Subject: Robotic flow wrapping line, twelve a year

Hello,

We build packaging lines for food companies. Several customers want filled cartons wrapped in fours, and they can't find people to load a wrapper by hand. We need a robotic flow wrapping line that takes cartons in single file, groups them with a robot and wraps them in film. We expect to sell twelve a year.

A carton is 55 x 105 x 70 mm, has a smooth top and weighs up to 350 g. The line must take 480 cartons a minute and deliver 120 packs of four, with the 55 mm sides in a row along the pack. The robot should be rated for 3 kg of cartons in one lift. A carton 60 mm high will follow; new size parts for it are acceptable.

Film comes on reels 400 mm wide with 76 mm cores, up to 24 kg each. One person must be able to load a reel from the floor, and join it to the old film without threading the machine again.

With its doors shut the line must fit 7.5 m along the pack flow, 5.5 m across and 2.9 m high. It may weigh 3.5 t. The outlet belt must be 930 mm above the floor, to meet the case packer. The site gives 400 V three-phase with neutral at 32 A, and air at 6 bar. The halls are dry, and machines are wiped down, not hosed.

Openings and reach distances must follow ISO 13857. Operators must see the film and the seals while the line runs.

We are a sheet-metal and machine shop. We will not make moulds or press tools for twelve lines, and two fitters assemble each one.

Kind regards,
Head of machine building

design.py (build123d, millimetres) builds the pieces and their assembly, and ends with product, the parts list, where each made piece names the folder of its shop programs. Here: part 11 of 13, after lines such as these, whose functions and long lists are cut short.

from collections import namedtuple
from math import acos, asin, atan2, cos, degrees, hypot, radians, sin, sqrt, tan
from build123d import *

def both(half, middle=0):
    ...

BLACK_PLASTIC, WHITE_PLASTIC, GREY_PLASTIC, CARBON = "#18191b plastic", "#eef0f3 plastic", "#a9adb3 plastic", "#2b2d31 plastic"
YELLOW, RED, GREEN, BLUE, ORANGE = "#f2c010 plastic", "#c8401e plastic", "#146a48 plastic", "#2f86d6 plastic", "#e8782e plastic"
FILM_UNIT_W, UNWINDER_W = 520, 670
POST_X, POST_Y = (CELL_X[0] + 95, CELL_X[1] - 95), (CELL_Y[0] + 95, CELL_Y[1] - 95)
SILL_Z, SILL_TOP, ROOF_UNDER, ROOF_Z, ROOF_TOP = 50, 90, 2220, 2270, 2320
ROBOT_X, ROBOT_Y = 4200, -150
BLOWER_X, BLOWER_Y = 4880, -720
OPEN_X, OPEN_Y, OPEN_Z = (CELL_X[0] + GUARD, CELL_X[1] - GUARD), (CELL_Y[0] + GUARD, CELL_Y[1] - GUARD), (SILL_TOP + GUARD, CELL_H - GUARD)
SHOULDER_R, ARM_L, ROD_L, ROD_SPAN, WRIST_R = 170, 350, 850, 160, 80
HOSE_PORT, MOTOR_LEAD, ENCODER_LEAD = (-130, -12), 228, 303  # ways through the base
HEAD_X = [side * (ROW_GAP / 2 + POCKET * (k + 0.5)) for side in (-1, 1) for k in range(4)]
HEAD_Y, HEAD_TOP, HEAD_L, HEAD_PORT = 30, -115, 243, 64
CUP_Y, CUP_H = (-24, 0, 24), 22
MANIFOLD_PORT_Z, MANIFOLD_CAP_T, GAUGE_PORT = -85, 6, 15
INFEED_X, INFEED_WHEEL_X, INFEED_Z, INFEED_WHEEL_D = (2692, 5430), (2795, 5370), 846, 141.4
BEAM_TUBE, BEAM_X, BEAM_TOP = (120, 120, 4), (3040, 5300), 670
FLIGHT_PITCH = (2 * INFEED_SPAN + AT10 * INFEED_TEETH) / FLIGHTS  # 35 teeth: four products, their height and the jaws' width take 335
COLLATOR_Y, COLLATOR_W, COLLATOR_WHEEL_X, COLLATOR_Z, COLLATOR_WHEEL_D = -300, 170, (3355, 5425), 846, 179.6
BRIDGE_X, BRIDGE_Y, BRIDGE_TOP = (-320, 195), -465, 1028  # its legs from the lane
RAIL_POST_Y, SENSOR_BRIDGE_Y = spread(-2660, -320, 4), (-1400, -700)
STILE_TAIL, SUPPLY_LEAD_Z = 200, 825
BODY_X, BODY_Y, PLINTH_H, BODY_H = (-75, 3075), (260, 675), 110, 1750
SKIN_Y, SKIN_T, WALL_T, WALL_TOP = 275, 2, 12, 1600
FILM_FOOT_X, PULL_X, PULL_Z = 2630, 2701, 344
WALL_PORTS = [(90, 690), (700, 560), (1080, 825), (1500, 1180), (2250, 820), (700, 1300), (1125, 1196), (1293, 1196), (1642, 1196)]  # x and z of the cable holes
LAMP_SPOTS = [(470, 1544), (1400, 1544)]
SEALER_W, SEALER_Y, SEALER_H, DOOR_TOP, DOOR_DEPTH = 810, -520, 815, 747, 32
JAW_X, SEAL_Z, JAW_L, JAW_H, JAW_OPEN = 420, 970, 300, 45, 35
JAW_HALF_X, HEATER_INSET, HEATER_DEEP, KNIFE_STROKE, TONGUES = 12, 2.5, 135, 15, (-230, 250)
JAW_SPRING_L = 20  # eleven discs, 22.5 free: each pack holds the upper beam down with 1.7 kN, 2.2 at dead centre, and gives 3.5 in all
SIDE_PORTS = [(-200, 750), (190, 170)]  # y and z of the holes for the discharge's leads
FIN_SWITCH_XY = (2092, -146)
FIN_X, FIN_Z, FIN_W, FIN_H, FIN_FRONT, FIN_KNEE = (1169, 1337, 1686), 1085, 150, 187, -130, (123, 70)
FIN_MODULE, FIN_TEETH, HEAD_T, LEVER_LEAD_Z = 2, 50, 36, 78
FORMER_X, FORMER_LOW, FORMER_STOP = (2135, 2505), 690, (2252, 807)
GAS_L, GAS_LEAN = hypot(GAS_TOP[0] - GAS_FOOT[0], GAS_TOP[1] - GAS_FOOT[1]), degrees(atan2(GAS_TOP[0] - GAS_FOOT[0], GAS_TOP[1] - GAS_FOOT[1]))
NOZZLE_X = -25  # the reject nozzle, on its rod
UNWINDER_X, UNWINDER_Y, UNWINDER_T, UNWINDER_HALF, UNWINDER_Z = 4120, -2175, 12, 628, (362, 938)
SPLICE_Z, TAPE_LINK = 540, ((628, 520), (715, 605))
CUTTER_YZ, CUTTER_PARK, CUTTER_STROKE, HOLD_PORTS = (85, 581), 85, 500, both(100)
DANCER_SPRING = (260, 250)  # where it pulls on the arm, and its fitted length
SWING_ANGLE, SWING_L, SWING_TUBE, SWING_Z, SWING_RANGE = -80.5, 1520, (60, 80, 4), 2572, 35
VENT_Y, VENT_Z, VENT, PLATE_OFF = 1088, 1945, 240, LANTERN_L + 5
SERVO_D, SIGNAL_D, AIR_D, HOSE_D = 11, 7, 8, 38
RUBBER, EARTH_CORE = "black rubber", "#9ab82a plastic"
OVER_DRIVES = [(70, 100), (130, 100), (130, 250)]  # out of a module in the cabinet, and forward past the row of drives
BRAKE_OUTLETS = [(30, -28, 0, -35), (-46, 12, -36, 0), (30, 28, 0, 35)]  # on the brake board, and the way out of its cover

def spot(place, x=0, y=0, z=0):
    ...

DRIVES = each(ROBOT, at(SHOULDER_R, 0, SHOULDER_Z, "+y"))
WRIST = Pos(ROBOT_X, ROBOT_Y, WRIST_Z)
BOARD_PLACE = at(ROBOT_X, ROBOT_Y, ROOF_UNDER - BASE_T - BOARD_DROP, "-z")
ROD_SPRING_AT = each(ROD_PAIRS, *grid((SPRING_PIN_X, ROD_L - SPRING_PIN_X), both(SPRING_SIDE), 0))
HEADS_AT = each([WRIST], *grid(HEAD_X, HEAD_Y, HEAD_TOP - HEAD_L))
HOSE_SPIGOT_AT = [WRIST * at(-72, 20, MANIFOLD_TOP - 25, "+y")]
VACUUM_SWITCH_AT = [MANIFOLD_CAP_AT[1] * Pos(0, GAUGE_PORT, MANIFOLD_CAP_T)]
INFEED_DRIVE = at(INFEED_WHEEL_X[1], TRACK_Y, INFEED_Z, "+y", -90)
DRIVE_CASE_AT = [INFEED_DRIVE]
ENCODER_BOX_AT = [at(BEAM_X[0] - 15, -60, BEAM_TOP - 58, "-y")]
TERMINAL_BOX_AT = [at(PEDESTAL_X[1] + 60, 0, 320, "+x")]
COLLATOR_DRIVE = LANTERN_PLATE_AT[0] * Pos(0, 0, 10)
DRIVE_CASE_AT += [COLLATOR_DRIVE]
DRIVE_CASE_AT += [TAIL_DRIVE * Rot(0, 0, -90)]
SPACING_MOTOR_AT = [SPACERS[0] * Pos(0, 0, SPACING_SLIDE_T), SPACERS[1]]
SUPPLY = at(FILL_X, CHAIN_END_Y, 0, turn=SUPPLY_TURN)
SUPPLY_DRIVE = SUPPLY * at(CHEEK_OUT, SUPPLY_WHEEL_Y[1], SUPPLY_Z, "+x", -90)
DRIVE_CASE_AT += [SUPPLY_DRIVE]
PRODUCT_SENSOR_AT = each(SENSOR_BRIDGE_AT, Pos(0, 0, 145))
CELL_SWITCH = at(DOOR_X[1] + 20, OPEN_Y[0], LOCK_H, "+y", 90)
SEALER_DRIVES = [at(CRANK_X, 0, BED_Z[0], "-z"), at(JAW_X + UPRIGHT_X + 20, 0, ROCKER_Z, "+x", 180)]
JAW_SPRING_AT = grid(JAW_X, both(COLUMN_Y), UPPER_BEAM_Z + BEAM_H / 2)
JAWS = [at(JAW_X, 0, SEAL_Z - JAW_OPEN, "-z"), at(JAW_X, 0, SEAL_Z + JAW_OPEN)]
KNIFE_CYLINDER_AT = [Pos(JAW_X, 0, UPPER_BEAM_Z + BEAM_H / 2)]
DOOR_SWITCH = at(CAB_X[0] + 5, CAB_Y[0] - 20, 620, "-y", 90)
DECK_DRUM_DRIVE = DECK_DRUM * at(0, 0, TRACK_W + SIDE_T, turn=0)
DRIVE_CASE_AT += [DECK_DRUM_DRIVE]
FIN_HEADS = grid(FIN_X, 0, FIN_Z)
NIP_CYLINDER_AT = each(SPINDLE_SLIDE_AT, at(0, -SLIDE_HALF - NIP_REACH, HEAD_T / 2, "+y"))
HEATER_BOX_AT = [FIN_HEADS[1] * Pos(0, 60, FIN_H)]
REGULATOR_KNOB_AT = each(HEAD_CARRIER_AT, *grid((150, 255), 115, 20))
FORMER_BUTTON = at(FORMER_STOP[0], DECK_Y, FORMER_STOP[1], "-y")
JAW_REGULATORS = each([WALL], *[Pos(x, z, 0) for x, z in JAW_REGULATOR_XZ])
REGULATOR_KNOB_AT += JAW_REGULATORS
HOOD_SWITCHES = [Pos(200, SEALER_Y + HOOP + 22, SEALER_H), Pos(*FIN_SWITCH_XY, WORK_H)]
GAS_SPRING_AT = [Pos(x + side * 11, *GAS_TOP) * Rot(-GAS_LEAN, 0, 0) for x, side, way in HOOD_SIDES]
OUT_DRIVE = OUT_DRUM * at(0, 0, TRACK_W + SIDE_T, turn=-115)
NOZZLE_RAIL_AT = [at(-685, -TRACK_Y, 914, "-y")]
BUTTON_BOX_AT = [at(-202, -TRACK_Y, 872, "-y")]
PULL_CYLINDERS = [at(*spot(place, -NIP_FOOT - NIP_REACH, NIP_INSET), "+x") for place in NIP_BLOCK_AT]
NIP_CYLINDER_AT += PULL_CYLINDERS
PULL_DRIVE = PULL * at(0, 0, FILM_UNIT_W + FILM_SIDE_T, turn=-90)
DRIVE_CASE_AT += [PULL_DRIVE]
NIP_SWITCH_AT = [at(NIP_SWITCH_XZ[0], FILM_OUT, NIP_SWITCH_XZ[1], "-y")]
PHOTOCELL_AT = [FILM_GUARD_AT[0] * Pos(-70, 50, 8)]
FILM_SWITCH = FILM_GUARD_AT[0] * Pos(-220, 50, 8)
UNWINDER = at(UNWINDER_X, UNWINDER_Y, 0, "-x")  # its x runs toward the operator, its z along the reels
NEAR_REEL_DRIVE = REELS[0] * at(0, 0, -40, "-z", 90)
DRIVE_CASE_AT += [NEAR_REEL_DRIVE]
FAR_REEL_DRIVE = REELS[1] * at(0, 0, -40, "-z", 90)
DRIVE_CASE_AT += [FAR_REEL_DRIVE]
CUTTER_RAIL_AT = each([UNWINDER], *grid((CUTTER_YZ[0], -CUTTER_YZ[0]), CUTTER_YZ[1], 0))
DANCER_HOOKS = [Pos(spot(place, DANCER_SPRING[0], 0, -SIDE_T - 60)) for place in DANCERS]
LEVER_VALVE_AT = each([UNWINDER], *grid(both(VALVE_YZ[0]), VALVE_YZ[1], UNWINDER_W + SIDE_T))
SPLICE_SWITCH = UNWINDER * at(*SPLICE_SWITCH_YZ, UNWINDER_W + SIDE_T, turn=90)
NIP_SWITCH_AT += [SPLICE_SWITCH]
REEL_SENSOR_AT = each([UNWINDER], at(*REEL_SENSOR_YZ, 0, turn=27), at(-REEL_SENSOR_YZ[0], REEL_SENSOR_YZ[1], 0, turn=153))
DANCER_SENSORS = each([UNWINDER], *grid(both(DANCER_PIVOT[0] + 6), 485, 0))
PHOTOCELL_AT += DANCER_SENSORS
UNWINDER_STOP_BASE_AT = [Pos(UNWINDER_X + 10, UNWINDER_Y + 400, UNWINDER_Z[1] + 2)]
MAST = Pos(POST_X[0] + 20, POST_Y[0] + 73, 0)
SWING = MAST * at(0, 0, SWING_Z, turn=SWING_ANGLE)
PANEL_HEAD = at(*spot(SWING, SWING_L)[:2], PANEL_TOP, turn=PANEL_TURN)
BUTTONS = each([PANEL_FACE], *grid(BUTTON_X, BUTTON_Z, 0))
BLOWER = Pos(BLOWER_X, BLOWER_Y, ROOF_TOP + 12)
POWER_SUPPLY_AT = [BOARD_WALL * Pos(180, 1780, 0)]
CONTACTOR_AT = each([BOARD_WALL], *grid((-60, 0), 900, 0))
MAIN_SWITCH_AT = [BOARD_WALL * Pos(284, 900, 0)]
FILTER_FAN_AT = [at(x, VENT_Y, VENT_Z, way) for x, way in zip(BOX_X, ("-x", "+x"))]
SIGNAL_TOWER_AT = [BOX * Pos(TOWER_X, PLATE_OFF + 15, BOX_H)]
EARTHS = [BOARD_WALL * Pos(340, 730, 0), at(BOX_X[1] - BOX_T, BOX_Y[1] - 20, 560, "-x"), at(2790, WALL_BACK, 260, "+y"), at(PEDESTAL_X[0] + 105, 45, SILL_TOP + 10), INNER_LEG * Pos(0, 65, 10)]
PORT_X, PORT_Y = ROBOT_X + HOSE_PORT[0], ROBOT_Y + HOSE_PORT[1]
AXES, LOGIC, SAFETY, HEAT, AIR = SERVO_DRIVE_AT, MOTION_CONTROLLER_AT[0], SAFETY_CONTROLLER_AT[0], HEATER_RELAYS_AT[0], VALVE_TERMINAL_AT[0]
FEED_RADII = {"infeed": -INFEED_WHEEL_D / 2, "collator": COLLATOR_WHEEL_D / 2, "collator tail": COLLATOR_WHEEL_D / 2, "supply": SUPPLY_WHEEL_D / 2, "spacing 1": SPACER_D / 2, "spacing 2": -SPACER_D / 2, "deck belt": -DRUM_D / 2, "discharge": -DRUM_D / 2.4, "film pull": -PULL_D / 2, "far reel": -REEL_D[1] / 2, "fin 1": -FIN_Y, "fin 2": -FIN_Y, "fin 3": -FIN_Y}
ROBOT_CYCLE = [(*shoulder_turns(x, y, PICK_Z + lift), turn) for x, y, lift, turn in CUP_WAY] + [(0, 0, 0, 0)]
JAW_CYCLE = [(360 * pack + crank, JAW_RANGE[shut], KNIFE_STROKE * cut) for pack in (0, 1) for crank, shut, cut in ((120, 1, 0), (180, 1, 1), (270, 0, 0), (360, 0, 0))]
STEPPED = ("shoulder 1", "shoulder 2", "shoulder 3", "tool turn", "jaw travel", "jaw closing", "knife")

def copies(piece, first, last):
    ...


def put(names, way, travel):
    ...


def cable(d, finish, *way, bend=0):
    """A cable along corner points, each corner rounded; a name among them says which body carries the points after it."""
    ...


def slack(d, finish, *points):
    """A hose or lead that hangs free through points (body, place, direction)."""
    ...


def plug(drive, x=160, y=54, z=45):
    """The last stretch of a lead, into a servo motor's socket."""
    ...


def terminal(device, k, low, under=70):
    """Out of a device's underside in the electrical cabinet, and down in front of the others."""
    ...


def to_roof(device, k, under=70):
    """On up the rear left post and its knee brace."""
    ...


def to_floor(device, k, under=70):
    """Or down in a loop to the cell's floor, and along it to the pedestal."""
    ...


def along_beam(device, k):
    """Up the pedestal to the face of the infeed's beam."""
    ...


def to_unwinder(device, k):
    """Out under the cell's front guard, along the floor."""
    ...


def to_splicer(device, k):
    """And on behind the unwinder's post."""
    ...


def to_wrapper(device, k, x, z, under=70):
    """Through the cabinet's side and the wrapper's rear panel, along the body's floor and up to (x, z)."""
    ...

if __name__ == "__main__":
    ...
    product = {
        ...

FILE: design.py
        "springs": [
            *[{"copy": f"Rod spring-{k + 1}", "from": [f"rod {k // 4 * 2 + 1}", spot(place, z=ROD_SPAN / 2)], "to": [f"rod {k // 4 * 2 + 2}", spot(place, z=-ROD_SPAN / 2)]} for k, place in enumerate(ROD_SPRING_AT)],
            *[{"copy": f"Gas spring-{k + 1}", "from": ["frame", spot(place)], "to": [["jaw hood", "fin hood"][k // 2], spot(place, z=-GAS_L)]} for k, place in enumerate(GAS_SPRING_AT)],
            *[{"copy": f"Dancer spring-{k + 1}", "from": ["frame", spot(place, z=DANCER_SPRING[1])], "to": [["near dancer", "far dancer"][k], spot(place)]} for k, place in enumerate(DANCER_HOOKS)],
            *[{"copy": f"Jaw spring-{k}", "from": ["columns", spot(place, z=JAW_SPRING_L)], "to": ["upper jaw", spot(place)]} for k, place in enumerate(JAW_SPRING_AT, 1)],
        ],
        "tools": [
            {"on": "Manifold-1", "at": spot(WRIST, 0, HEAD_Y, HEAD_TOP - HEAD_L - CUP_H), "payload_kg": 3},
        ],
        "bends": [
            ["White web-1", "Film roller-5"], ["White web-1", "Cutter slide-1"], ["Press pad-1", "White web-1"], ["Press pad-1", "Splice bar-1"],
        ],
        # Rails: 400 V three-phase and neutral, 32 A, from the main switch, through two contactors in series to the eleven servo drives (2 x 6 A, 18 A peak);
        # 230 V 13 A, phase to neutral, from the contactors to the heater relays; 24 V 20 A and 48 V 5 A from the power supply; air at 6 bar from the valve terminal.
        # Drives 1 and 2: shoulders 1 to 3 (orange power lead 4 x 1.5, green encoder lead) and the tool turn (48 V, beside the hose). The safety
        # controller's three brake outputs and 24 V reach the brake board by one lead; it feeds each brake (24 V 0.46 A) by a grey one.
        # Every other motor has one orange lead for power, brake and encoder. Drive 3: infeed, collator; 4: spacing 1, 2; 5: reels; 6: supply, film pull;
        # 7: jaw travel, jaw closing; 8: deck belt, discharge; 9 and 10: fin 1 to 3, blower; 11: collator tail.
        # The four stop buttons and five guard switches go in two channels to the safety controller, which drops both contactors, the drives' torque and the air.
        # Sensors, vacuum switch, camera, valves, lamps, fans, signal tower and touch panel hang on the motion controller's 24 V inputs and outputs.
        # Eight jaw cartridges (300 W) and the fin heater (500 W) hang on the heater relays' regulators, and each has a thermal fuse. Every mains lead carries an earth core.
        # The valve terminal works knife, reject nozzle, the four nips (open at every stop), splicer and cutters, and has the ejector for the splicer's vacuum.
        "cables": [
            # In the cabinet
            cable(22, RUBBER, (4500, 1020, 11), (4200, 1020, 11), (4050, 1020, 230), (3106, 1020, 230), (3106, 955, 600), spot(MAIN_SWITCH_AT[0], 0, -70, 75)),
            cable(12, BLUE, (4500, 970, 6), (4200, 970, 6), (4050, 970, 230), (3720, 970, 230), (3720, 955, 420), spot(AIR, -70, -70, 75)),
            cable(6, EARTH_CORE, spot(MAIN_SWITCH_AT[0], 80, -70, 60), spot(EARTHS[0], z=60), spot(EARTHS[0], z=3)),
            *[cable(6, EARTH_CORE, *way, spot(screw, z=3)) for screw, way in zip(EARTHS[1:], ([*terminal(MAIN_SWITCH_AT[0], 23, 560), spot(EARTHS[1], z=150)], to_wrapper(MAIN_SWITCH_AT[0], 7, 2790, 260), [*to_floor(MAIN_SWITCH_AT[0], 21), spot(EARTHS[3], 0, 100, 60), spot(EARTHS[3], z=60)], [*to_floor(MAIN_SWITCH_AT[0], 22), (5230, 288, 110), (5230, -450, 110), spot(EARTHS[4], z=90)]))],
            *[cable(10, RUBBER, spot(a, 12, 70, z), spot(a, 12, 150, z), spot(b, -12, 150, z), spot(b, -12, 70, z)) for a, b, z in ((MAIN_SWITCH_AT[0], CONTACTOR_AT[1], 30), (*CONTACTOR_AT[::-1], 55), (CONTACTOR_AT[0], HEAT, 80))],

            cable(10, RUBBER, spot(CONTACTOR_AT[0], 15, 70, 100), spot(AXES[4], 0, -140, 100)),
            *[cable(8, RUBBER, spot(a, 6, 140, 150), spot(a, 6, 200, 150), spot(b, -6, 200, 150), spot(b, -6, 140, 150)) for a, b in zip(AXES, AXES[1:])],
            cable(8, RUBBER, spot(MAIN_SWITCH_AT[0], 100, 0, 60), spot(MAIN_SWITCH_AT[0], 200, 0, 60), spot(POWER_SUPPLY_AT[0], 280, 0, 60), spot(POWER_SUPPLY_AT[0], 65, 0, 60)),
            *[cable(SIGNAL_D, GREY_PLASTIC, spot(POWER_SUPPLY_AT[0], 0, 70, z), spot(POWER_SUPPLY_AT[0], 0, 140, z), spot(b, 0, 140, z), spot(b, 0, 70, z)) for b, z in ((SAFETY, 40), (LOGIC, 70))],
            *[cable(SIGNAL_D, GREY_PLASTIC, spot(a, x, -70, 60), spot(a, x, -290, 60)) for a, x in ((LOGIC, 35), (SAFETY, 30), (POWER_SUPPLY_AT[0], 45))],
            cable(SIGNAL_D, YELLOW, *[spot(SAFETY, 0, -y, z) for y, z in OVER_DRIVES], *[spot(CONTACTOR_AT[1], 0, y, z) for y, z in OVER_DRIVES[::-1]]),
            *[cable(5, GREY_PLASTIC, spot(LOGIC, x, 40, 130), (spot(LOGIC, x)[0], VENT_Y, 1820), (spot(LOGIC, x)[0], VENT_Y, VENT_Z), spot(fan, z=-80)) for x, fan in zip((40, -40), FILTER_FAN_AT)],
            cable(SIGNAL_D, GREY_PLASTIC, spot(LOGIC, 120, 70, 15), spot(LOGIC, 120, 200, 15), spot(SIGNAL_TOWER_AT[0], z=-175), spot(SIGNAL_TOWER_AT[0])),
            # Robot and gripper
            *[cable(d, finish, *to_roof(AXES[k // 2], lane, 140), (spot(place, z=w)[0], 590 - 11 * lane, ROOF_UNDER - 30), (spot(place, z=w)[0], 370, ROOF_Z), (*spot(place, z=w)[:2], ROOF_Z), spot(place, 0, r, w)) for k, place in enumerate(DRIVES) for d, finish, lane, w, r in ((SERVO_D, ORANGE, k, MOTOR_LEAD, 44), (SIGNAL_D, GREEN, k + 3, ENCODER_LEAD, 21))],
            cable(SIGNAL_D, GREY_PLASTIC, *to_roof(SAFETY, 6), (PORT_X, 524, ROOF_UNDER - 30), (PORT_X, 370, ROOF_Z), (PORT_X, PORT_Y + 28, ROOF_Z), (PORT_X, PORT_Y + 28, ROOF_UNDER - 42), spot(BOARD_PLACE, -50, -16, 10)),
            *[cable(5, GREY_PLASTIC, spot(BOARD_PLACE, x, y, 10), spot(BOARD_PLACE, x + dx, y + dy, 10), spot(place, 110, 78, 95), spot(place, 40, 78, 95), spot(place, 40, 78, 275), spot(place, 18, 36, 275)) for (x, y, dx, dy), place in zip(BRAKE_OUTLETS, DRIVES)],
            *[cable(2, BLUE, spot(BOARD_PLACE, 46, 10 + y, 6), spot(BOARD_PLACE, 46, 10 + y, 30), spot(BOARD_PLACE, 10.8, y, 30)) for y in both(2)],
            *[cable(d, finish, *to_roof(device, lane, under), (PORT_X + y, 590 - 11 * lane, ROOF_UNDER - 30), (PORT_X + y, 370, ROOF_TOP), (PORT_X + y, PORT_Y - 27, ROOF_TOP), (PORT_X + y, PORT_Y - 27, 1950), (ROBOT_X + 70, ROBOT_Y + y, 1720), *end, bend=110) for d, finish, device, under, lane, y, end in ((10, RUBBER, AXES[1], 140, 7, -10, ("platform", spot(WRIST, z=220), spot(WRIST, z=46))), (SIGNAL_D, RUBBER, LOGIC, 70, 8, 10, ("platform", spot(WRIST, -50, 0, 200), "gripper", spot(VACUUM_SWITCH_AT[0], 0, 120, 17), spot(VACUUM_SWITCH_AT[0], 0, 38, 17))))],
            cable(HOSE_D, "#3a3d42 rubber", spot(BLOWER, -30, 135, 105), spot(BLOWER, -190, 135, 105), (BLOWER_X - 190, PORT_Y, ROOF_TOP + 35), (PORT_X, PORT_Y, ROOF_TOP + 50), (PORT_X, PORT_Y, 1900), (ROBOT_X + 60, ROBOT_Y + 40, 1700), "gripper", spot(WRIST, 60, 230, 130), spot(HOSE_SPIGOT_AT[0], z=210), spot(HOSE_SPIGOT_AT[0], z=32), bend=130),
            *[slack(18, "#2a2c30 rubber", ("gripper", spot(WRIST, x, -38, MANIFOLD_PORT_Z), "-y"), ("gripper", spot(WRIST, x + 15, -125, -180), "-z"), ("gripper", spot(head, 0, -28, HEAD_PORT), "+y")) for x, head in zip(HEAD_X, HEADS_AT)],
            *[slack(6, BLUE, ("gripper", spot(WRIST, x + 22, -20, MANIFOLD_PORT_Z - 25), "-y"), ("gripper", spot(WRIST, x + 30, -85, -215), "-z"), ("gripper", spot(head, 0, -10, 40), "+y")) for x, head in zip(HEAD_X, HEADS_AT)],
            # Roof and operator panel
            cable(SERVO_D, RUBBER, *to_roof(AXES[9], 9, 140), (BLOWER_X - 150, 491, ROOF_UNDER - 30), (BLOWER_X - 150, BLOWER_Y + 320, ROOF_TOP), spot(BLOWER, -150, 190, 235), spot(BLOWER, -150, 65, 235)),
            cable(5, GREY_PLASTIC, *to_roof(LOGIC, 9), (BLOWER_X - 120, 491, ROOF_UNDER - 30), (BLOWER_X - 120, BLOWER_Y + 320, ROOF_TOP), spot(BLOWER, 0, 260, 105), spot(BLOWER, 0, 175, 105)),
            cable(SIGNAL_D, GREY_PLASTIC, *to_roof(LOGIC, 10), (POST_X[1] - 90, 480, ROOF_UNDER - 30), (POST_X[1] - 90, 100, ROOF_UNDER - 13), (POST_X[1] - 13, 100, ROOF_UNDER - 13)),
            cable(SIGNAL_D, ORANGE, *to_roof(LOGIC, 11), (POST_X[0] + 640, 469, ROOF_UNDER - 30), (POST_X[0] + 640, 300, ROOF_Z + 25), (POST_X[0] + 640, -700, ROOF_Z + 25), (POST_X[0] + 640, -850, ROOF_UNDER - 30), (POST_X[0] + 640, POST_Y[0], ROOF_UNDER - 30), (POST_X[0] + 865, POST_Y[0], ROOF_UNDER - 30)),
            cable(8, GREY_PLASTIC, *to_roof(SAFETY, 12)[:-2], (POST_X[0] + 70, 458, ROOF_Z), (POST_X[0] + 70, POST_Y[0] + 250, ROOF_Z), spot(MAST, 130, 150, ROOF_TOP + 36), spot(MAST, 130, 0, ROOF_TOP + 36), spot(MAST, z=ROOF_TOP + 36), "swing arm", spot(SWING), spot(SWING, SWING_L), "panel", spot(PANEL_HEAD, z=-75), bend=26),
            *[cable(4, GREY_PLASTIC, spot(button, 0, 130, -60), spot(button, 0, 130, -85), spot(button, z=-85), spot(button, z=-28 if k else -45)) for k, button in enumerate(BUTTONS)],
            # Conveyors and unwinder
            cable(SERVO_D, ORANGE, *along_beam(AXES[2], 13), (5100, -70, BEAM_TOP - 102), (5100, -70, 480), (5100, 185, 480), (5100, 185, INFEED_Z - 160), plug(INFEED_DRIVE)[1]),
            cable(SERVO_D, ORANGE, *along_beam(AXES[2], 14), (3700, -70, BEAM_TOP - 90), (3700, -530, BEAM_TOP - 90), (3700, -530, COLLATOR_Z + 124), *plug(COLLATOR_DRIVE)),
            *[cable(SERVO_D, ORANGE, *along_beam(AXES[3], lane), (4900 + 20 * k, -70, BEAM_TOP - 114 + 12 * (lane % 4)), (4900 + 20 * k, -175, 680), (4900 + 20 * k, -175, BRIDGE_TOP + 104), spot(place, -190 - 60 * k, 0, 104), spot(place, -48, 0, 104)) for k, (lane, place) in enumerate(zip((15, 16), SPACING_MOTOR_AT))],
            cable(SERVO_D, ORANGE, *to_floor(AXES[10], 12, 140), (5390, 398, SILL_TOP + 20), (5390, -440, SILL_TOP + 20), (5560, -440, 400), *plug(DRIVE_CASE_AT[2])),
            cable(SERVO_D, ORANGE, *to_floor(AXES[5], 17, 140), (5350, 343, SILL_TOP + 20), (5350, -500, SILL_TOP + 20), *plug(SUPPLY_DRIVE)),
            *[cable(d, finish, *to_floor(device, lane, under)[:-1], (x, 530 - 11 * lane, SILL_TOP + 32), (x, -350, SILL_TOP + 32), (x - 50, -700, 40), (x - 50, -1500, 40), (x - 50, -1750, 130), *end) for d, finish, device, under, lane, x, end in ((SERVO_D, ORANGE, AXES[4], 140, 18, 4080, ((4205, -1850, 130), (4205, -2300, 130), (4205, -2300, 618), *plug(NEAR_REEL_DRIVE)[1:])), (SERVO_D, ORANGE, AXES[4], 140, 19, 4065, ((4205, -1590, 200), *plug(FAR_REEL_DRIVE))))],
            *[cable(d, finish, *to_floor(device, 20)[:-1], (4045, 310, SILL_TOP + 20), (4045, -150, SILL_TOP + 20), (4045, -700, 40), (4045, -1400, 40), (4045, -1550, 140), (4145, -1750, 140), (4145, -2080, 140), spot(UNWINDER, side * 80, 300, 40), *end) for side, sensor, valve in zip((-1, 1), DANCER_SENSORS, LEVER_VALVE_AT) for d, finish, device, end in ((4, RUBBER, LOGIC, (spot(UNWINDER, side * 80, 420, 20), spot(sensor, 0, -50, 8), spot(sensor, 0, -26, 8))), (6, BLUE, AIR, (spot(UNWINDER, side * 80, 480, 40), spot(valve, 0, -45, -640), spot(valve, 0, -5, -600), spot(valve, 0, -5))))],
            *[cable(6, BLUE, spot(valve, 0, 5), spot(valve, 0, 5, -50), spot(valve, 0, -45, -60), spot(UNWINDER, x, 500, 620), spot(UNWINDER, x, SPLICE_Z, 520), spot(UNWINDER, x, SPLICE_Z, UNWINDER_W / 2 + 45)) for valve, x in zip(LEVER_VALVE_AT, (-108, -85))],
            cable(5, GREY_PLASTIC, spot(TERMINAL_BOX_AT[0], -50, -100, 60), (4480, -900, 220), (spot(CELL_SWITCH)[0], OPEN_Y[0] + 8, 220), spot(CELL_SWITCH, -30, 0, 8)),
            cable(SIGNAL_D, ORANGE, *to_floor(LOGIC, 21)[:-1], (3990, 299, SILL_TOP + 20), (3990, 299, 520), (3990, -68, 520), (3990, -68, 592), (3200, -68, 592), spot(ENCODER_BOX_AT[0], 130, 0, 40), spot(ENCODER_BOX_AT[0], 57, 0, 40)),
            *[cable(5, RUBBER, spot(TERMINAL_BOX_AT[0], -50, 100 + 20 * k, 60), (4480, -560, 420 + 20 * k), spot(SUPPLY, x, -300, 420 + 20 * k), spot(SUPPLY, x, -300, SUPPLY_LEAD_Z), spot(SUPPLY, x, y, SUPPLY_LEAD_Z), spot(SUPPLY, -100, y, SUPPLY_LEAD_Z), spot(sensor, -47, 0, 5), spot(sensor, -12, 0, 5)) for k, (x, y, sensor) in enumerate(zip((3, -3), SENSOR_BRIDGE_Y, PRODUCT_SENSOR_AT))],
            cable(5, RUBBER, *to_unwinder(SAFETY, 0), (UNWINDER_X + 100, -1520, 140), (UNWINDER_X + 100, -1520, 975), spot(UNWINDER_STOP_BASE_AT[0], 90, 0, 35), spot(UNWINDER_STOP_BASE_AT[0], 52, 0, 35)),
            *[cable(4, RUBBER, *to_unwinder(LOGIC, 1 + k), spot(UNWINDER, -450, 300, -70), spot(UNWINDER, x, 300, -70), spot(UNWINDER, x, 560, -70), spot(stalk, z=-70), spot(stalk, z=-UNWINDER_T)) for k, (x, stalk) in enumerate(zip((160, -160), REEL_SENSOR_AT))],
            cable(4, RUBBER, *to_splicer(LOGIC, 3), spot(UNWINDER, 70, 300, 50), spot(UNWINDER, 70, 456, 50), spot(SPLICE_SWITCH, z=-90), spot(SPLICE_SWITCH)),
            *[cable(6, BLUE, *to_splicer(AIR, 4 + k), spot(UNWINDER, x, 300, 60), spot(UNWINDER, x, 520, 60), spot(rail, 0, -40, 40), spot(rail, 0, -12, 40)) for k, (x, rail) in enumerate(zip((60, -60), CUTTER_RAIL_AT))],
            *[cable(6, BLUE, *to_splicer(AIR, 6 + k), spot(UNWINDER, x, 300, 75), spot(UNWINDER, x, 495, 75), spot(UNWINDER, x, 495, UNWINDER_W / 2 + z), spot(UNWINDER, x, SPLICE_Z - 10, UNWINDER_W / 2 + z), body, spot(UNWINDER, port, SPLICE_Z - 10, UNWINDER_W / 2 + z)) for k, (x, port, body) in enumerate(((66, 34, "frame"), (-74, -42, "splicer"))) for z in HOLD_PORTS],
            cable(10, GREY_PLASTIC, *to_floor(SAFETY, 22), (4480, 288, SILL_TOP + 20), (4480, 288, 250), spot(TERMINAL_BOX_AT[0], 50, -70, 60)),
            # Wrapper
            cable(SERVO_D, ORANGE, *to_wrapper(AXES[5], 0, 2500, 0, 140)[:-1], (2500, 305, PULL_Z - 160), plug(PULL_DRIVE)[1]),
            cable(SERVO_D, ORANGE, *to_wrapper(AXES[6], 1, 712, 556, 140), (712, 230, 556), (712, 170, 500), (712, 250, 400), (712, 250, 190), (712, -170, 190), (spot(SEALER_DRIVES[0], 280)[0], -170, 190), spot(SEALER_DRIVES[0], 280, 72, 65)),
            cable(SERVO_D, ORANGE, *to_wrapper(AXES[6], 2, 698, 550, 140), (698, 200, 550), (740, -100, 400), "carriage", spot(SEALER_DRIVES[1], 280, 240, 65), spot(SEALER_DRIVES[1], 280, 72, 65)),
            cable(SERVO_D, ORANGE, *to_wrapper(AXES[7], 3, *WALL_PORTS[2], 140), (1080, 185, WALL_PORTS[2][1]), plug(DECK_DRUM_DRIVE)[1]),
            cable(SERVO_D, RUBBER, *to_wrapper(AXES[7], 4, 90, 678, 140), (90, 230, 678), (90, 170, 620), (90, 250, 400), (90, 250, 200), (70, *SIDE_PORTS[1]), (-40, *SIDE_PORTS[1]), spot(OUT_DRIVE, 330, -76, 70), spot(OUT_DRIVE, 175, -76, 70)),
            *[cable(10, ORANGE, *to_wrapper(AXES[8 + k // 2], 5 + k, x, z, 140), (x, 190, z)) for k, (x, z) in enumerate(WALL_PORTS[6:])],
            cable(9, ORANGE, *to_wrapper(HEAT, 8, 1490, 1180), (1490, 80, 1180), spot(HEATER_BOX_AT[0], 153, 20, 35), spot(HEATER_BOX_AT[0], 60, 20, 35)),
            cable(9, ORANGE, spot(HEATER_BOX_AT[0], 60, -20, 35), spot(HEATER_BOX_AT[0], 120, -20, 35), (FIN_X[1] + 120, -60, FIN_Z - 10), (FIN_X[1] + 70, -60, FIN_Z - 10)),
            *[cable(4, GREY_PLASTIC, *to_wrapper(LOGIC, 5 + k, x - 14, z), (x - 14, 238, z), spot(head, -66, 200, 111), spot(head, -66, -50, 111), spot(head, 0, -100, LEVER_LEAD_Z), spot(head, 0, FIN_FRONT, LEVER_LEAD_Z)) for k, ((x, z), head) in enumerate(zip(WALL_PORTS[6:], FIN_HEADS))],
            cable(AIR_D, BLUE, *to_wrapper(AIR, 9, 1510, 1180), (1510, 215, 1180), (1510, 215, 1315), (1565, 215, 1315)),
            *[cable(4, BLUE, spot(REGULATOR_KNOB_AT[k == 1], 0, 15, 30), spot(REGULATOR_KNOB_AT[k == 1], 0, 45, 30), spot(head, 82, 225, 275), spot(head, 82, -60, 150), spot(head, 82, -60, -10), spot(cylinder, -82, -30, 3), spot(cylinder, 0, -30, 3), spot(cylinder, 0, -17, 3)) for k, (head, cylinder) in enumerate(zip(FIN_HEADS, NIP_CYLINDER_AT))],
            *[cable(4, BLUE, *to_wrapper(AIR, 17, 2650, 380), (2650, 345, 380), (2650, 268, 380), spot(NIP_SWITCH_AT[0], x, 3, -558), spot(NIP_SWITCH_AT[0], x, 3, -520 + x), (2524 + x, 230 - x, 410), (2524 + x, 230 - x, 290), spot(cylinder, 0, -54, 6), spot(cylinder, 0, -17, 6), bend=14) for x, cylinder in zip(both(4), PULL_CYLINDERS)],
            *[cable(6, BLUE, *to_wrapper(AIR, 10, 700 + 7 * k, 1312), (700 + 7 * k, 200, 1312), spot(place, 70, 0, 75), spot(place, 60, 0, 30), spot(place, 15, 0, 30)) for k, place in enumerate(JAW_REGULATORS)],
            cable(AIR_D, BLUE, spot(JAW_REGULATORS[0], -15, 0, 30), spot(JAW_REGULATORS[0], -50, 0, 30), spot(JAW_REGULATORS[0], -50, 50, 170), "upper jaw", spot(KNIFE_CYLINDER_AT[0], z=240), spot(KNIFE_CYLINDER_AT[0], z=85), bend=70),
            *[cable(8, RUBBER, *to_wrapper(HEAT, lane, 690, z), (690, 170, z), (660, 170, high), body, spot(jaw, 34, y, 145), spot(jaw, 34, y, 25)) for lane, z, high, y, body, jaw in zip((11, 12), (570, 1292), (790, 1150), (-145, 145), ("lower jaw", "upper jaw"), JAWS)],
            *[cable(2, WHITE_PLASTIC, body, spot(jaw, x, end * (JAW_L / 2 + 5), 13 + core), spot(jaw, x, end * (JAW_L / 2 + 13), 13 + core), spot(jaw, 34, end * (JAW_L / 2 + 13), 25 + core), spot(jaw, 34, y, 25 + core)) for y, body, jaw in zip((-145, 145), ("lower jaw", "upper jaw"), JAWS) for x in both(JAW_HALF_X - HEATER_INSET) for end in (-1, 1) for core in both(2)],
            cable(4, GREY_PLASTIC, *to_wrapper(LOGIC, 3, 2655, 390), (2655, 345, 390), (2655, 268, 390), spot(NIP_SWITCH_AT[0], z=-558), spot(NIP_SWITCH_AT[0]), bend=14),
            cable(SIGNAL_D, GREY_PLASTIC, *to_wrapper(SAFETY, 13, *FORMER_STOP), spot(FORMER_BUTTON, z=-45)),
            *[cable(4, GREY_PLASTIC, *to_wrapper(SAFETY, 14, x, 682), (x, 150, 682), *end) for x, end in ((78, ((60, 100, 682), (60, -400, 682), spot(DOOR_SWITCH, 0, -50, 8), spot(DOOR_SWITCH, 0, -20, 8))), (102, ((70, 100, 720), (70, -250, 720), (200, -250, SEALER_H + 8), spot(HOOD_SWITCHES[0], 0, 20, 8))))],
            cable(4, GREY_PLASTIC, *to_wrapper(SAFETY, 13, 1094, 825), (1094, 230, 825), (1180, 230, 790), (FIN_SWITCH_XY[0], 230, 790), (*FIN_SWITCH_XY, 790), spot(HOOD_SWITCHES[1])),
            cable(12, RUBBER, *to_wrapper(SAFETY, 14, 82, 696), (82, SIDE_PORTS[0][0], 696), (60, -205, 750), (-70, -205, 750), (-60, -168, 872), spot(BUTTON_BOX_AT[0], 70, 0, 28)),
            *[cable(5, RUBBER, spot(BUTTON_BOX_AT[0], 70, 0, z), spot(BUTTON_BOX_AT[0], x, 0, z)) for x, z in ((-7, 23), (47, 31))],
            cable(AIR_D, BLUE, spot(JAW_REGULATORS[1], -15, 0, 30), (150, 245, 1382), (150, 245, 750), (100, -192, 750), (-60, -192, 750), (-110, -146, 822), (-640, -146, 822), spot(NOZZLE_RAIL_AT[0], NOZZLE_X, -70, 22), spot(NOZZLE_RAIL_AT[0], NOZZLE_X, -16, 22)),
            *[cable(5, GREY_PLASTIC, *to_wrapper(LOGIC, 16 + k, x, z), (x, y, z)) for k, (x, z, y) in enumerate([(*LAMP_SPOTS[0], SKIN_Y), (*LAMP_SPOTS[1], SKIN_Y), (2400, WALL_TOP + 75, BODY_Y[0] + 24)])],
            *[cable(5, RUBBER, *to_wrapper(device, 1 + k, 2660, 390 - 8 * k), (2660, 345, 390 - 8 * k), (2660, 268, 390 - 8 * k), (2400, 268, 390 - 8 * k), spot(sensor, 0, 0, 56), spot(sensor, 0, 0, 16 + 4 * k), bend=15) for k, (device, sensor) in enumerate(((LOGIC, PHOTOCELL_AT[0]), (SAFETY, FILM_SWITCH)))],
        ],
        "show": [
            *[{"move": {**{name: degrees(k * FLIGHT_PITCH / 4 / r) for name, r in FEED_RADII.items()}, **dict(zip(STEPPED, robot + jaws))}, "seconds": 0.75, "steady": True} for k, (robot, jaws) in enumerate(zip(ROBOT_CYCLE, JAW_CYCLE), 1)],
        ],
        "order": [
            {"group": "cell frame", "steps": [
                {"put": ["Side sill-1"]},
                put(["Rear sill-1"], "+z", 100),
                put(["Side sill-2"], "+z", 100),
                put([*copies("Sill boss", 1, 4)], "+z", 100),
                put(["Short front sill-1"], "+z", 100),
                put(["Long front sill-1"], "+z", 100),
                put(["Sleeper-1"], "+z", 20),
                put([*copies("Cell post", 1, 4)], "+z", 20),
                put([*copies("Long roof rail", 1, 2)], "+z", 20),
                put([*copies("Side roof rail", 1, 2)], "+z", 120),
                put(["Long knee brace-1"], "-y", 20),
                put(["Long knee brace-2"], "+y", 20),
                put(["Long knee brace-3"], "-y", 20),
                put(["Long knee brace-4"], "+y", 20),
                put([*copies("Side knee brace", 1, 2)], "-x", 20),
                put([*copies("Side knee brace", 3, 4)], "+x", 20),
                put([*copies("Post gusset", 1, 2)], "-x", 20),
                put([*copies("Post gusset", 3, 4)], "+x", 20),
                put([*copies("Roof beam", 1, 2)], "+z", 20),
                {"put": ["Robot pad-1"], "path": [[0, -15, 0], [0, 0, -20]]},
                put(["Blower pad-1"], "+z", 20),
                put([*copies("Levelling foot", 1, 4)], "-z", 50),
                put([*copies("Rivet nut M8", 1, 4), *copies("Rivet nut M8", 33, 36), *copies("Rivet nut M8", 45, 46)], "+z", 40),
                put([*copies("Rivet nut M8", 15, 16)], "-x", 40),
                put([*copies("Rivet nut M8", 17, 18)], "+x", 40),
                put([*copies("Rivet nut M8", 19, 20)], "-y", 40),
                put([*copies("Rivet nut M8", 21, 22)], "+y", 40),
                put([*copies("Rivet nut M8", 23, 24)], "-x", 40),
                put([*copies("Rivet nut M8", 25, 26)], "+x", 40),
                put([*copies("Rivet nut M8", 27, 28)], "-y", 40),
                put([*copies("Rivet nut M8", 29, 30)], "+y", 40),
            ]},
            {"put": ["@cell frame"]},
            {"put": [*copies("Flange dowel", 10, 11)], "path": [[0, 0, -15], [0, -20, 0]]},
            {"group": "robot head", "steps": [
                {"put": ["Robot base-1"]},
                {"group": "drive bracket 1", "steps": [
                    {"put": ["Drive bracket-1"]},
                    put([*copies("Flange dowel", 4, 5)], "+z", 20),
                ]},
                put(["@drive bracket 1"], "-z", 20),
                put([*copies("Cap screw M8x45", 1, 3)], "+z", 60),
                {"group": "drive bracket 2", "steps": [
                    {"put": ["Drive bracket-2"]},
                    put([*copies("Flange dowel", 6, 7)], "+z", 20),
                ]},
                put(["@drive bracket 2"], "-z", 20),
                put([*copies("Cap screw M8x45", 4, 6)], "+z", 60),
                {"group": "drive bracket 3", "steps": [
                    {"put": ["Drive bracket-3"]},
                    put([*copies("Flange dowel", 8, 9)], "+z", 20),
                ]},
                put(["@drive bracket 3"], "-z", 20),
                put([*copies("Cap screw M8x45", 7, 9)], "+z", 60),
                put(["Reducer case-1", "Reducer output-1", "Reducer input-1"], "+y", 60),
                put([*copies("Cap screw M5x30", 1, 6)], "-y", 50),
                put(["Reducer case-2", "Reducer output-2", "Reducer input-2"], [-0.86603, -0.5, 0.0], 120),
                put([*copies("Cap screw M5x30", 7, 12)], [0.86603, 0.5, 0.0], 100),
                put(["Reducer case-3", "Reducer output-3", "Reducer input-3"], [0.86603, -0.5, 0.0], 120),
                put([*copies("Cap screw M5x30", 13, 18)], [-0.86603, 0.5, 0.0], 100),
                {"group": "shoulder motor", "steps": [
                    {"put": ["Motor housing-1"]},
                    put(["Shoulder stator-1"], "+y", 110),
                    {"group": "rotor", "steps": [
                        {"put": ["Rotor shaft-1"]},
                        put(["Shoulder rotor-1"], "-y", 140),
                        put(["Bearing 6004 outer-1", "Bearing 6004 inner-1"], "-y", 70),
                        put(["Bearing 6002 outer-1", "Bearing 6002 inner-1"], "+y", 90),
                        put(["Shaft key-14"], "-x", 30),
                    ]},
                    put(["@rotor"], "+y", 160),
                    put(["Wave spring-1"], "+y", 90),
                    put(["End shield-1"], "+y", 90),
                    put([*copies("Cap screw M4x25", 1, 4)], "+y", 50),
                    put(["Brake body-1", "Brake disc-1"], "+y", 70),
                    put([*copies("Cap screw M4x25", 13, 15)], "+y", 60),
                    put(["Encoder body-1", "Encoder disc-1"], "+y", 40),
                    put([*copies("Cap screw M3x8", 1, 2)], "+y", 50),
                ]},
                put(["@shoulder motor"], "+y", 50),
                put([*copies("Button screw M5x16", 1, 4)], "+y", 190),
                {"group": "shoulder motor 2", "steps": [
                    {"put": ["Motor housing-2"]},
                    put(["Shoulder stator-2"], [-0.86603, -0.5, 0.0], 160),
                    {"group": "rotor 2", "steps": [
                        {"put": ["Rotor shaft-2"]},
                        put(["Shoulder rotor-2"], [0.86603, 0.5, 0.0], 160),
                        put(["Bearing 6004 outer-2", "Bearing 6004 inner-2"], [0.86603, 0.5, 0.0], 80),
                        put(["Bearing 6002 outer-2", "Bearing 6002 inner-2"], [-0.86603, -0.5, 0.0], 100),
                        put(["Shaft key-15"], [0.5, -0.866025, 0], 30),
                    ]},
                    put(["@rotor 2"], [-0.86603, -0.5, 0.0], 200),
                    put(["Wave spring-2"], [-0.86603, -0.5, 0.0], 120),
                    put(["End shield-2"], [-0.86603, -0.5, 0.0], 120),
                    put([*copies("Cap screw M4x25", 5, 8)], [-0.86603, -0.5, 0.0], 80),
                    put(["Brake body-2", "Brake disc-2"], [-0.86603, -0.5, 0.0], 100),
                    put([*copies("Cap screw M4x25", 16, 18)], [-0.86603, -0.5, 0.0], 90),
                    put(["Encoder body-2", "Encoder disc-2"], [-0.86603, -0.5, 0.0], 60),
                    put([*copies("Cap screw M3x8", 3, 4)], [-0.86603, -0.5, 0.0], 60),
                ]},
                put(["@shoulder motor 2"], [-0.86603, -0.5, 0.0], 100),
                put([*copies("Button screw M5x16", 5, 8)], [-0.86603, -0.5, 0.0], 190),
                {"group": "shoulder motor 3", "steps": [
                    {"put": ["Motor housing-3"]},
                    put(["Shoulder stator-3"], [0.86603, -0.5, 0.0], 160),
                    {"group": "rotor 3", "steps": [
                        {"put": ["Rotor shaft-3"]},
                        put(["Shoulder rotor-3"], [-0.86603, 0.5, 0.0], 160),
                        put(["Bearing 6004 outer-3", "Bearing 6004 inner-3"], [-0.86603, 0.5, 0.0], 80),
                        put(["Bearing 6002 outer-3", "Bearing 6002 inner-3"], [0.86603, -0.5, 0.0], 100),
                        put(["Shaft key-16"], [0.5, 0.866025, 0], 30),
                    ]},
                    put(["@rotor 3"], [0.86603, -0.5, 0.0], 200),
                    put(["Wave spring-3"], [0.86603, -0.5, 0.0], 120),
                    put(["End shield-3"], [0.86603, -0.5, 0.0], 120),
                    put([*copies("Cap screw M4x25", 9, 12)], [0.86603, -0.5, 0.0], 80),
                    put(["Brake body-3", "Brake disc-3"], [0.86603, -0.5, 0.0], 100),
                    put([*copies("Cap screw M4x25", 19, 21)], [0.86603, -0.5, 0.0], 90),
                    put(["Encoder body-3", "Encoder disc-3"], [0.86603, -0.5, 0.0], 60),
                    put([*copies("Cap screw M3x8", 5, 6)], [0.86603, -0.5, 0.0], 60),
                ]},
                put(["@shoulder motor 3"], [0.86603, -0.5, 0.0], 100),
                put([*copies("Button screw M5x16", 9, 12)], [0.86603, -0.5, 0.0], 190),
                {"group": "drive cover", "steps": [
                    {"put": ["Drive cover-1"]},
                    put([*copies("Cover insert", 1, 4)], "+z", 30),
                ]},
                put(["@drive cover"], "-z", 190),
                put([*copies("Cap screw M5x30", 19, 22)], "+z", 50),
                {"group": "drive cover 2", "steps": [
                    {"put": ["Drive cover-2"]},
                    put([*copies("Cover insert", 5, 8)], "+z", 30),
                ]},
                put(["@drive cover 2"], "-z", 200),
                put([*copies("Cap screw M5x30", 23, 26)], "+z", 50),
                {"group": "drive cover 3", "steps": [
                    {"put": ["Drive cover-3"]},
                    put([*copies("Cover insert", 9, 12)], "+z", 30),
                ]},
                put(["@drive cover 3"], "-z", 200),
                put([*copies("Cap screw M5x30", 27, 30)], "+z", 50),
                {"group": "upper arm", "steps": [
                    {"put": ["Arm hub-1"]},
                    put(["Arm tube-1"], [0.97815, 0.0, 0.20791], 70),
                    put(["Elbow plug-1"], [0.97815, 0.0, 0.20791], 60),
                    put(["Elbow bar-1"], "+y", 100),
                ]},
                {"put": ["@upper arm"], "path": [[0, -4, 0], [130, 0, 0]]},
                {"put": ["Cap screw M6x20-1"], "path": [[0, -23, 0], [0, 0, -50]]},
                {"put": ["Cap screw M6x20-2"], "path": [[0, -23, 0], [0, 0, -40]]},
                {"put": ["Cap screw M6x20-3"], "path": [[0, -23, 0], [0, 0, -50]]},
                {"put": ["Cap screw M6x20-4"], "path": [[0, -23, 0], [0, 0, -60]]},
                {"put": ["Cap screw M6x20-5"], "path": [[0, -30, 0], [0, 0, -80]]},
                {"put": ["Cap screw M6x20-6"], "path": [[0, -23, 0], [0, 0, -90]]},

                {"put": ["Cap screw M6x20-7"], "path": [[0, -23, 0], [0, 0, 130]]},
                {"group": "upper arm 2", "steps": [
                    {"put": ["Arm hub-2"]},
                    put(["Arm tube-2"], [-0.48907, 0.8471, 0.20791], 100),
                    put(["Elbow plug-2"], [-0.48907, 0.8471, 0.20791], 80),
                    put(["Elbow bar-2"], [-0.86603, -0.5, 0.0], 110),
                ]},
                {"put": ["@upper arm 2"], "path": [[3.464, 2, 0], [0, 110, 0]]},
                {"put": ["Cap screw M6x20-8"], "path": [[19.919, 11.5, 0], [0, 0, -90]]},
                {"put": ["Cap screw M6x20-9"], "path": [[19.919, 11.5, 0], [0, 0, -80]]},
                {"put": ["Cap screw M6x20-10"], "path": [[19.919, 11.5, 0], [0, 0, -80]]},
                {"put": ["Cap screw M6x20-11"], "path": [[19.919, 11.5, 0], [0, 0, -60]]},
                {"put": ["Cap screw M6x20-12"], "path": [[19.919, 11.5, 0], [0, 150, 0]]},
                {"put": ["Cap screw M6x20-13"], "path": [[19.919, 11.5, 0], [0, 0, 130]]},
                {"put": ["Cap screw M6x20-14"], "path": [[19.919, 11.5, 0], [0, 0, 130]]},
                {"group": "upper arm 3", "steps": [
                    {"put": ["Arm hub-3"]},
                    put(["Arm tube-3"], [-0.48907, -0.8471, 0.20791], 100),
                    put(["Elbow plug-3"], [-0.48907, -0.8471, 0.20791], 80),
                    put(["Elbow bar-3"], [0.866025, -0.5, 0], 100),
                ]},
                {"put": ["@upper arm 3"], "path": [[-3.464, 2, 0], [-19.752, -34.211, -185.848]]},
                {"put": ["Cap screw M6x20-15"], "path": [[-19.919, 11.5, 0], [0, 0, -50]]},
                {"put": ["Cap screw M6x20-16"], "path": [[-19.919, 11.5, 0], [0, 0, -80]]},
                {"put": ["Cap screw M6x20-17"], "path": [[-19.919, 11.5, 0], [0, 0, -80]]},
                {"put": ["Cap screw M6x20-18"], "path": [[-19.919, 11.5, 0], [0, 0, -100]]},
                {"put": ["Cap screw M6x20-19"], "path": [[-25.981, 15, 0], [0, 0, -120]]},
                {"put": ["Cap screw M6x20-20"], "path": [[-19.919, 11.5, 0], [0, 0, 130]]},
                {"put": ["Cap screw M6x20-21"], "path": [[-19.919, 11.5, 0], [-100, 0, 0]]},
                {"put": ["Flange dowel-1"], "path": [[0, -30, 0], [0, 0, -70]]},
                {"put": ["Flange dowel-2"], "path": [[25.981, 15, 0], [0, 0, -110]]},
                {"put": ["Flange dowel-3"], "path": [[-25.981, 15, 0], [0, 0, -70]]},
                {"put": [*copies("Arm buffer", 1, 2)], "path": [[0, -60, 0], [0, 0, -130]]},
                {"put": ["Arm buffer-3"], "path": [[25.98, 15, 0], [0, 0, 90]]},
                {"put": ["Arm buffer-4"], "path": [[25.98, 15, 0], [0, 110, 0]]},
                {"put": [*copies("Arm buffer", 5, 6)], "path": [[-51.96, 30, 0], [0, 0, -130]]},
            ]},
            {"put": ["@robot head"], "path": [[0, 0, -30], [0, -1350, 0]]},
            put([*copies("Cap screw M10x35", 1, 6)], "-z", 60),
            put(["Ball stud-1", "Ball cup-2"], "+y", 40),
            put(["Ball stud-2", "Ball cup-4"], "-y", 40),
            put(["Ball stud-3", "Ball cup-6"], [-0.86603, -0.5, 0.0], 50),
            put(["Ball stud-4", "Ball cup-8"], [0.86603, 0.5, 0.0], 50),
            put(["Ball stud-5", "Ball cup-10"], [0.86603, -0.5, 0.0], 50),
            put(["Ball stud-6", "Ball cup-12"], [-0.86603, 0.5, 0.0], 50),
            put([*copies("Board spacer", 1, 4)], "-z", 30),
            put(["Brake board-1"], "+y", 20),
            put([*copies("Cap screw M3x8", 7, 10)], "-z", 30),
            {"group": "board cover", "steps": [
                {"put": ["Board cover-1"]},
                put(["Amber button-1"], "-z", 50),
                put(["Button nut-1"], "+z", 90),
            ]},
            put(["@board cover"], "-z", 40),
            put([*copies("Button screw M5x16", 13, 14)], "-z", 100),
            {"group": "forearm", "steps": [
                {"put": ["Rod socket-1"]},
                put(["Forearm rod-1"], [0.50865, 0.0, 0.86097], 70),
                put(["Rod socket-2"], [0.50865, 0.0, 0.86097], 70),
                put(["Spring pin-1"], [-0.86097, 0.0, 0.50865], 90),
                put(["Spring pin-2"], [0.86097, 0.0, -0.50865], 90),
            ]},
            put(["@forearm"], "+y", 390),
            put(["Ball stud-7", "Ball cup-1"], "-y", 50),
            put(["Platform-1"], "-y", 90),
            put(["Ball stud-8", "Ball cup-3"], "-y", 90),
            put(["Ball stud-9", "Ball cup-5"], [-0.86603, -0.5, 0.0], 50),
            {"put": ["Ball stud-10", "Ball cup-7"], "path": [[12.99, 7.5, 0], [0, 40, 0]]},
            {"put": ["Ball stud-11", "Ball cup-9"], "path": [[12.99, -7.5, 0], [0, -40, 0]]},
            put(["Ball stud-12", "Ball cup-11"], [-0.86603, 0.5, 0.0], 50),
            {"put": ["Turn actuator case-1", "Turn actuator output-1"], "path": [[0, 0, 60], [0, -20, 0]]},
            {"put": ["Button screw M5x16-15"], "path": [[0, 0, 19], [0, 40, 0]]},
            {"put": ["Button screw M5x16-16"], "path": [[0, 0, 19], [-40, 0, 0]]},
            {"put": ["Button screw M5x16-17"], "path": [[0, 0, 19], [0, -40, 0]]},
            {"group": "forearm 2", "steps": [
                {"put": ["Rod socket-3"]},
                put(["Forearm rod-2"], [0.50865, 0.0, 0.86097], 70),
                put(["Rod socket-4"], [0.50865, 0.0, 0.86097], 70),
                put(["Spring pin-3"], [-0.86097, 0.0, 0.50865], 90),
                put(["Spring pin-4"], [0.86097, 0.0, -0.50865], 90),
            ]},
            put(["@forearm 2"], "-y", 390),
            {"group": "forearm 3", "steps": [
                {"put": ["Rod socket-5"]},
                put(["Forearm rod-3"], [-0.25432, 0.4405, 0.86097], 70),
                put(["Rod socket-6"], [-0.25432, 0.4405, 0.86097], 70),
                put(["Spring pin-5"], [0.43049, -0.74563, 0.50865], 90),
                put(["Spring pin-6"], [-0.43049, 0.74563, -0.50865], 90),
            ]},
            put(["@forearm 3"], [-0.86603, -0.5, 0.0], 1120),
            {"group": "forearm 4", "steps": [
                {"put": ["Rod socket-7"]},
                put(["Forearm rod-4"], [-0.25432, 0.4405, 0.86097], 70),
                put(["Rod socket-8"], [-0.25432, 0.4405, 0.86097], 70),
                put(["Spring pin-7"], [0.43049, -0.74563, 0.50865], 90),
                put(["Spring pin-8"], [-0.43049, 0.74563, -0.50865], 90),
            ]},
            {"put": ["@forearm 4"], "path": [[8.66, 5, 0], [0, 420, 0]]},
            {"group": "forearm 5", "steps": [
                {"put": ["Rod socket-9"]},
                put(["Forearm rod-5"], [-0.25432, -0.4405, 0.86097], 70),
                put(["Rod socket-10"], [-0.25432, -0.4405, 0.86097], 70),
                put(["Spring pin-9"], [0.43049, 0.74563, 0.50865], 90),
                put(["Spring pin-10"], [-0.43049, -0.74563, -0.50865], 90),
            ]},
            {"put": ["@forearm 5"], "path": [[8.66, -5, 0], [0, -420, 0]]},
            {"group": "forearm 6", "steps": [
                {"put": ["Rod socket-11"]},
                put(["Forearm rod-6"], [-0.25432, -0.4405, 0.86097], 70),
                put(["Rod socket-12"], [-0.25432, -0.4405, 0.86097], 70),
                put(["Spring pin-11"], [0.43049, 0.74563, 0.50865], 90),
                put(["Spring pin-12"], [-0.43049, -0.74563, -0.50865], 90),
            ]},
            put(["@forearm 6"], [-0.86603, 0.5, 0.0], 1120),
            {"put": ["Rod spring-1"], "path": [[-12.915, 0, 7.63], [0, -200, 0]]},
            put(["Rod spring-2"], [0.86097, 0.0, -0.50865], 150),
            {"put": ["Rod spring-3"], "path": [[-12.915, 0, 7.63], [0, -200, 0]]},
            put(["Rod spring-4"], [0.86097, 0.0, -0.50865], 70),
            {"put": ["Rod spring-5"], "path": [[6.457, -11.184, 7.63], [-363.731, -210, 0]]},
            put(["Rod spring-6"], [-0.43049, 0.74563, -0.50865], 150),
            {"put": ["Rod spring-7"], "path": [[6.457, -11.184, 7.63], [268.468, 155, 0]]},
            put(["Rod spring-8"], [-0.43049, 0.74563, -0.50865], 680),
            {"put": ["Rod spring-9"], "path": [[6.457, 11.184, 7.63], [-363.731, 210, 0]]},
            put(["Rod spring-10"], [-0.43049, -0.74563, -0.50865], 150),
            {"put": ["Rod spring-11"], "path": [[6.457, 11.184, 7.63], [268.468, -155, 0]]},
            put(["Rod spring-12"], [-0.43049, -0.74563, -0.50865], 680),
            {"group": "gripper", "steps": [
                {"put": ["Manifold-1"]},
                put([*copies("Rivet nut M6", 1, 2)], "+z", 40),
                put(["Tool flange-1"], "+z", 20),
                put([*copies("Cap screw M6x20", 22, 23)], "+z", 60),
                put(["Manifold cap-1"], "+z", 20),
                put([*copies("Button screw M4x10", 1, 2)], "+x", 30),
                put(["Manifold cap-2"], "+z", 20),
                put(["Hose spigot-1"], "+y", 30),
                put([*copies("Rivet nut M5", 1, 2)], "+y", 30),
                put(["Suction head-1"], "+y", 50),
                put([*copies("Cap screw M5x30", 35, 36)], "+y", 80),
                put([*copies("Rivet nut M5", 3, 4)], "+y", 30),
                put(["Suction head-2"], "+y", 50),
                put([*copies("Cap screw M5x30", 37, 38)], "+y", 80),
                put([*copies("Rivet nut M5", 5, 6)], "+y", 30),
                put(["Suction head-3"], "+y", 50),
                put([*copies("Cap screw M5x30", 39, 40)], "+y", 80),
                put([*copies("Rivet nut M5", 7, 8)], "+y", 30),
                put(["Suction head-4"], "+y", 50),
                put([*copies("Cap screw M5x30", 41, 42)], "+y", 80),
                put([*copies("Rivet nut M5", 9, 10)], "+y", 30),
                put(["Suction head-5"], "+y", 50),
                put([*copies("Cap screw M5x30", 43, 44)], "+y", 80),
                put([*copies("Rivet nut M5", 11, 12)], "+y", 30),
                put(["Suction head-6"], "+y", 50),
                put([*copies("Cap screw M5x30", 45, 46)], "+y", 80),
                put([*copies("Rivet nut M5", 13, 14)], "+y", 30),
                put(["Suction head-7"], "+y", 50),
                put([*copies("Cap screw M5x30", 47, 48)], "+y", 80),
                put([*copies("Rivet nut M5", 15, 16)], "+y", 30),
                put(["Suction head-8"], "+y", 50),
                put([*copies("Cap screw M5x30", 49, 50)], "+y", 80),
                put([*copies("Suction cup", 1, 24)], "-z", 30),
                put([*copies("Bore plug", 1, 8)], "-y", 30),
                put(["Bore plug-9"], "+x", 30),
                put([*copies("Hose nipple", 1, 16)], "-y", 60),
                put(["Vacuum switch-1"], "+z", 20),
                put([*copies("Cap screw M4x25", 22, 23)], "-x", 60),
            ]},
            put(["@gripper"], "-z", 30),
            put([*copies("Cap screw M5x30", 31, 34)], "-z", 50),
            {"group": "infeed stand", "steps": [
                {"put": ["Pedestal foot-1"]},
                put(["Button screw M4x10-124"], "+z", 30),
                put([*copies("Pedestal post", 1, 2)], "+z", 20),
                put(["Infeed beam-1"], "+z", 20),
                put([*copies("Collator outrigger", 1, 2)], "+z", 20),
                put([*copies("Rivet nut M6", 3, 4)], "-y", 40),
                put([*copies("Rivet nut M6", 5, 6)], "+x", 40),
                put([*copies("Rivet nut M8", 5, 14)], "+z", 40),
            ]},
            put(["@infeed stand"], "-x", 20),
            {"put": ["Cap screw M8x45-10"], "path": [[0, 0, 55], [0, -20, 0]]},
            {"put": ["Cap screw M8x45-11"], "path": [[0, 0, 55], [0, -20, 0]]},
            {"put": ["Cap screw M8x45-12"], "path": [[0, 0, 55], [0, -20, 0]]},
            {"put": ["Cap screw M8x45-13"], "path": [[0, 0, 55], [0, -20, 0]]},
            put(["Collator cradle-1"], "+z", 20),
            put([*copies("Button screw M8x20", 33, 34)], "+z", 170),
            put(["Collator cradle-2"], "-y", 20),
            put([*copies("Button screw M8x20", 35, 36)], "+z", 170),
            {"group": "collator", "steps": [
                {"group": "collator side", "steps": [
                    {"put": ["Collator side-1"]},
                    put(["Flange bearing housing-4", "Flange bearing insert-4"], "+z", 20),
                    put([*copies("Button screw M8x20", 37, 38)], "-y", 50),
                    put([*copies("Lantern pillar", 1, 4)], "+z", 20),
                    put([*copies("Cap screw M6x20", 36, 39)], "+y", 40),
                ]},
                {"put": ["@collator side"]},
                {"group": "collator wheels", "steps": [
                    {"put": ["Drive shaft-2"]},
                    put(["Shaft key-11"], "+x", 20),
                    put(["Collator wheel-1"], "-y", 280),
                    put(["Set screw M6x8-6"], "+z", 100),
                    put(["Set collar-3"], "+y", 140),
                    put(["Set screw M6x8-42"], "-z", 100),
                    {"group": "collator idler 2", "steps": [
                        {"put": ["Collator idler-2"]},
                        put(["Bearing 6004 outer-9", "Bearing 6004 inner-9"], "-y", 30),
                        put(["Bearing 6004 outer-10", "Bearing 6004 inner-10"], "+y", 30),
                    ]},
                    put(["@collator idler 2"], "+y", 120),
                    put(["Set collar-4"], "+y", 70),
                    put(["Set screw M6x8-43"], "-z", 100),
                ]},
                put(["@collator wheels"], "+y", 210),
                {"group": "collator side 2", "steps": [
                    {"put": ["Collator side-2"]},
                    put(["Flange bearing housing-5", "Flange bearing insert-5"], "+z", 20),
                    put([*copies("Button screw M8x20", 39, 40)], "+y", 50),
                    put(["Flange bearing housing-6", "Flange bearing insert-6"], "+z", 20),
                    put([*copies("Button screw M8x20", 41, 42)], "+y", 50),
                    {"group": "collator wheels 2", "steps": [
                        {"put": ["Collator tail shaft-1"]},
                        put(["Shaft key-12"], "+x", 20),
                        put(["Collator wheel-2"], "-y", 280),
                        put(["Set screw M6x8-7"], "-z", 100),
                        put(["Set collar-1"], "-y", 200),
                        put(["Set screw M6x8-40"], "+z", 100),
                        {"group": "collator idler 1", "steps": [
                            {"put": ["Collator idler-1"]},
                            put(["Bearing 6004 outer-7", "Bearing 6004 inner-7"], "+y", 30),
                            put(["Bearing 6004 outer-8", "Bearing 6004 inner-8"], "-y", 30),
                        ]},
                        put(["@collator idler 1"], "-y", 190),
                        put(["Set collar-2"], "-y", 140),
                        put(["Set screw M6x8-41"], "+z", 100),
                    ]},
                    put(["@collator wheels 2"], "-y", 90),
                ]},
                put(["@collator side 2"], "+y", 120),
                {"group": "collator bed", "steps": [
                    {"put": ["Collator bed-1"]},
                    put(["Slide rail-1"], "+z", 20),
                    put([*copies("Button screw M5x16", 42, 44)], "-z", 30),
                ]},
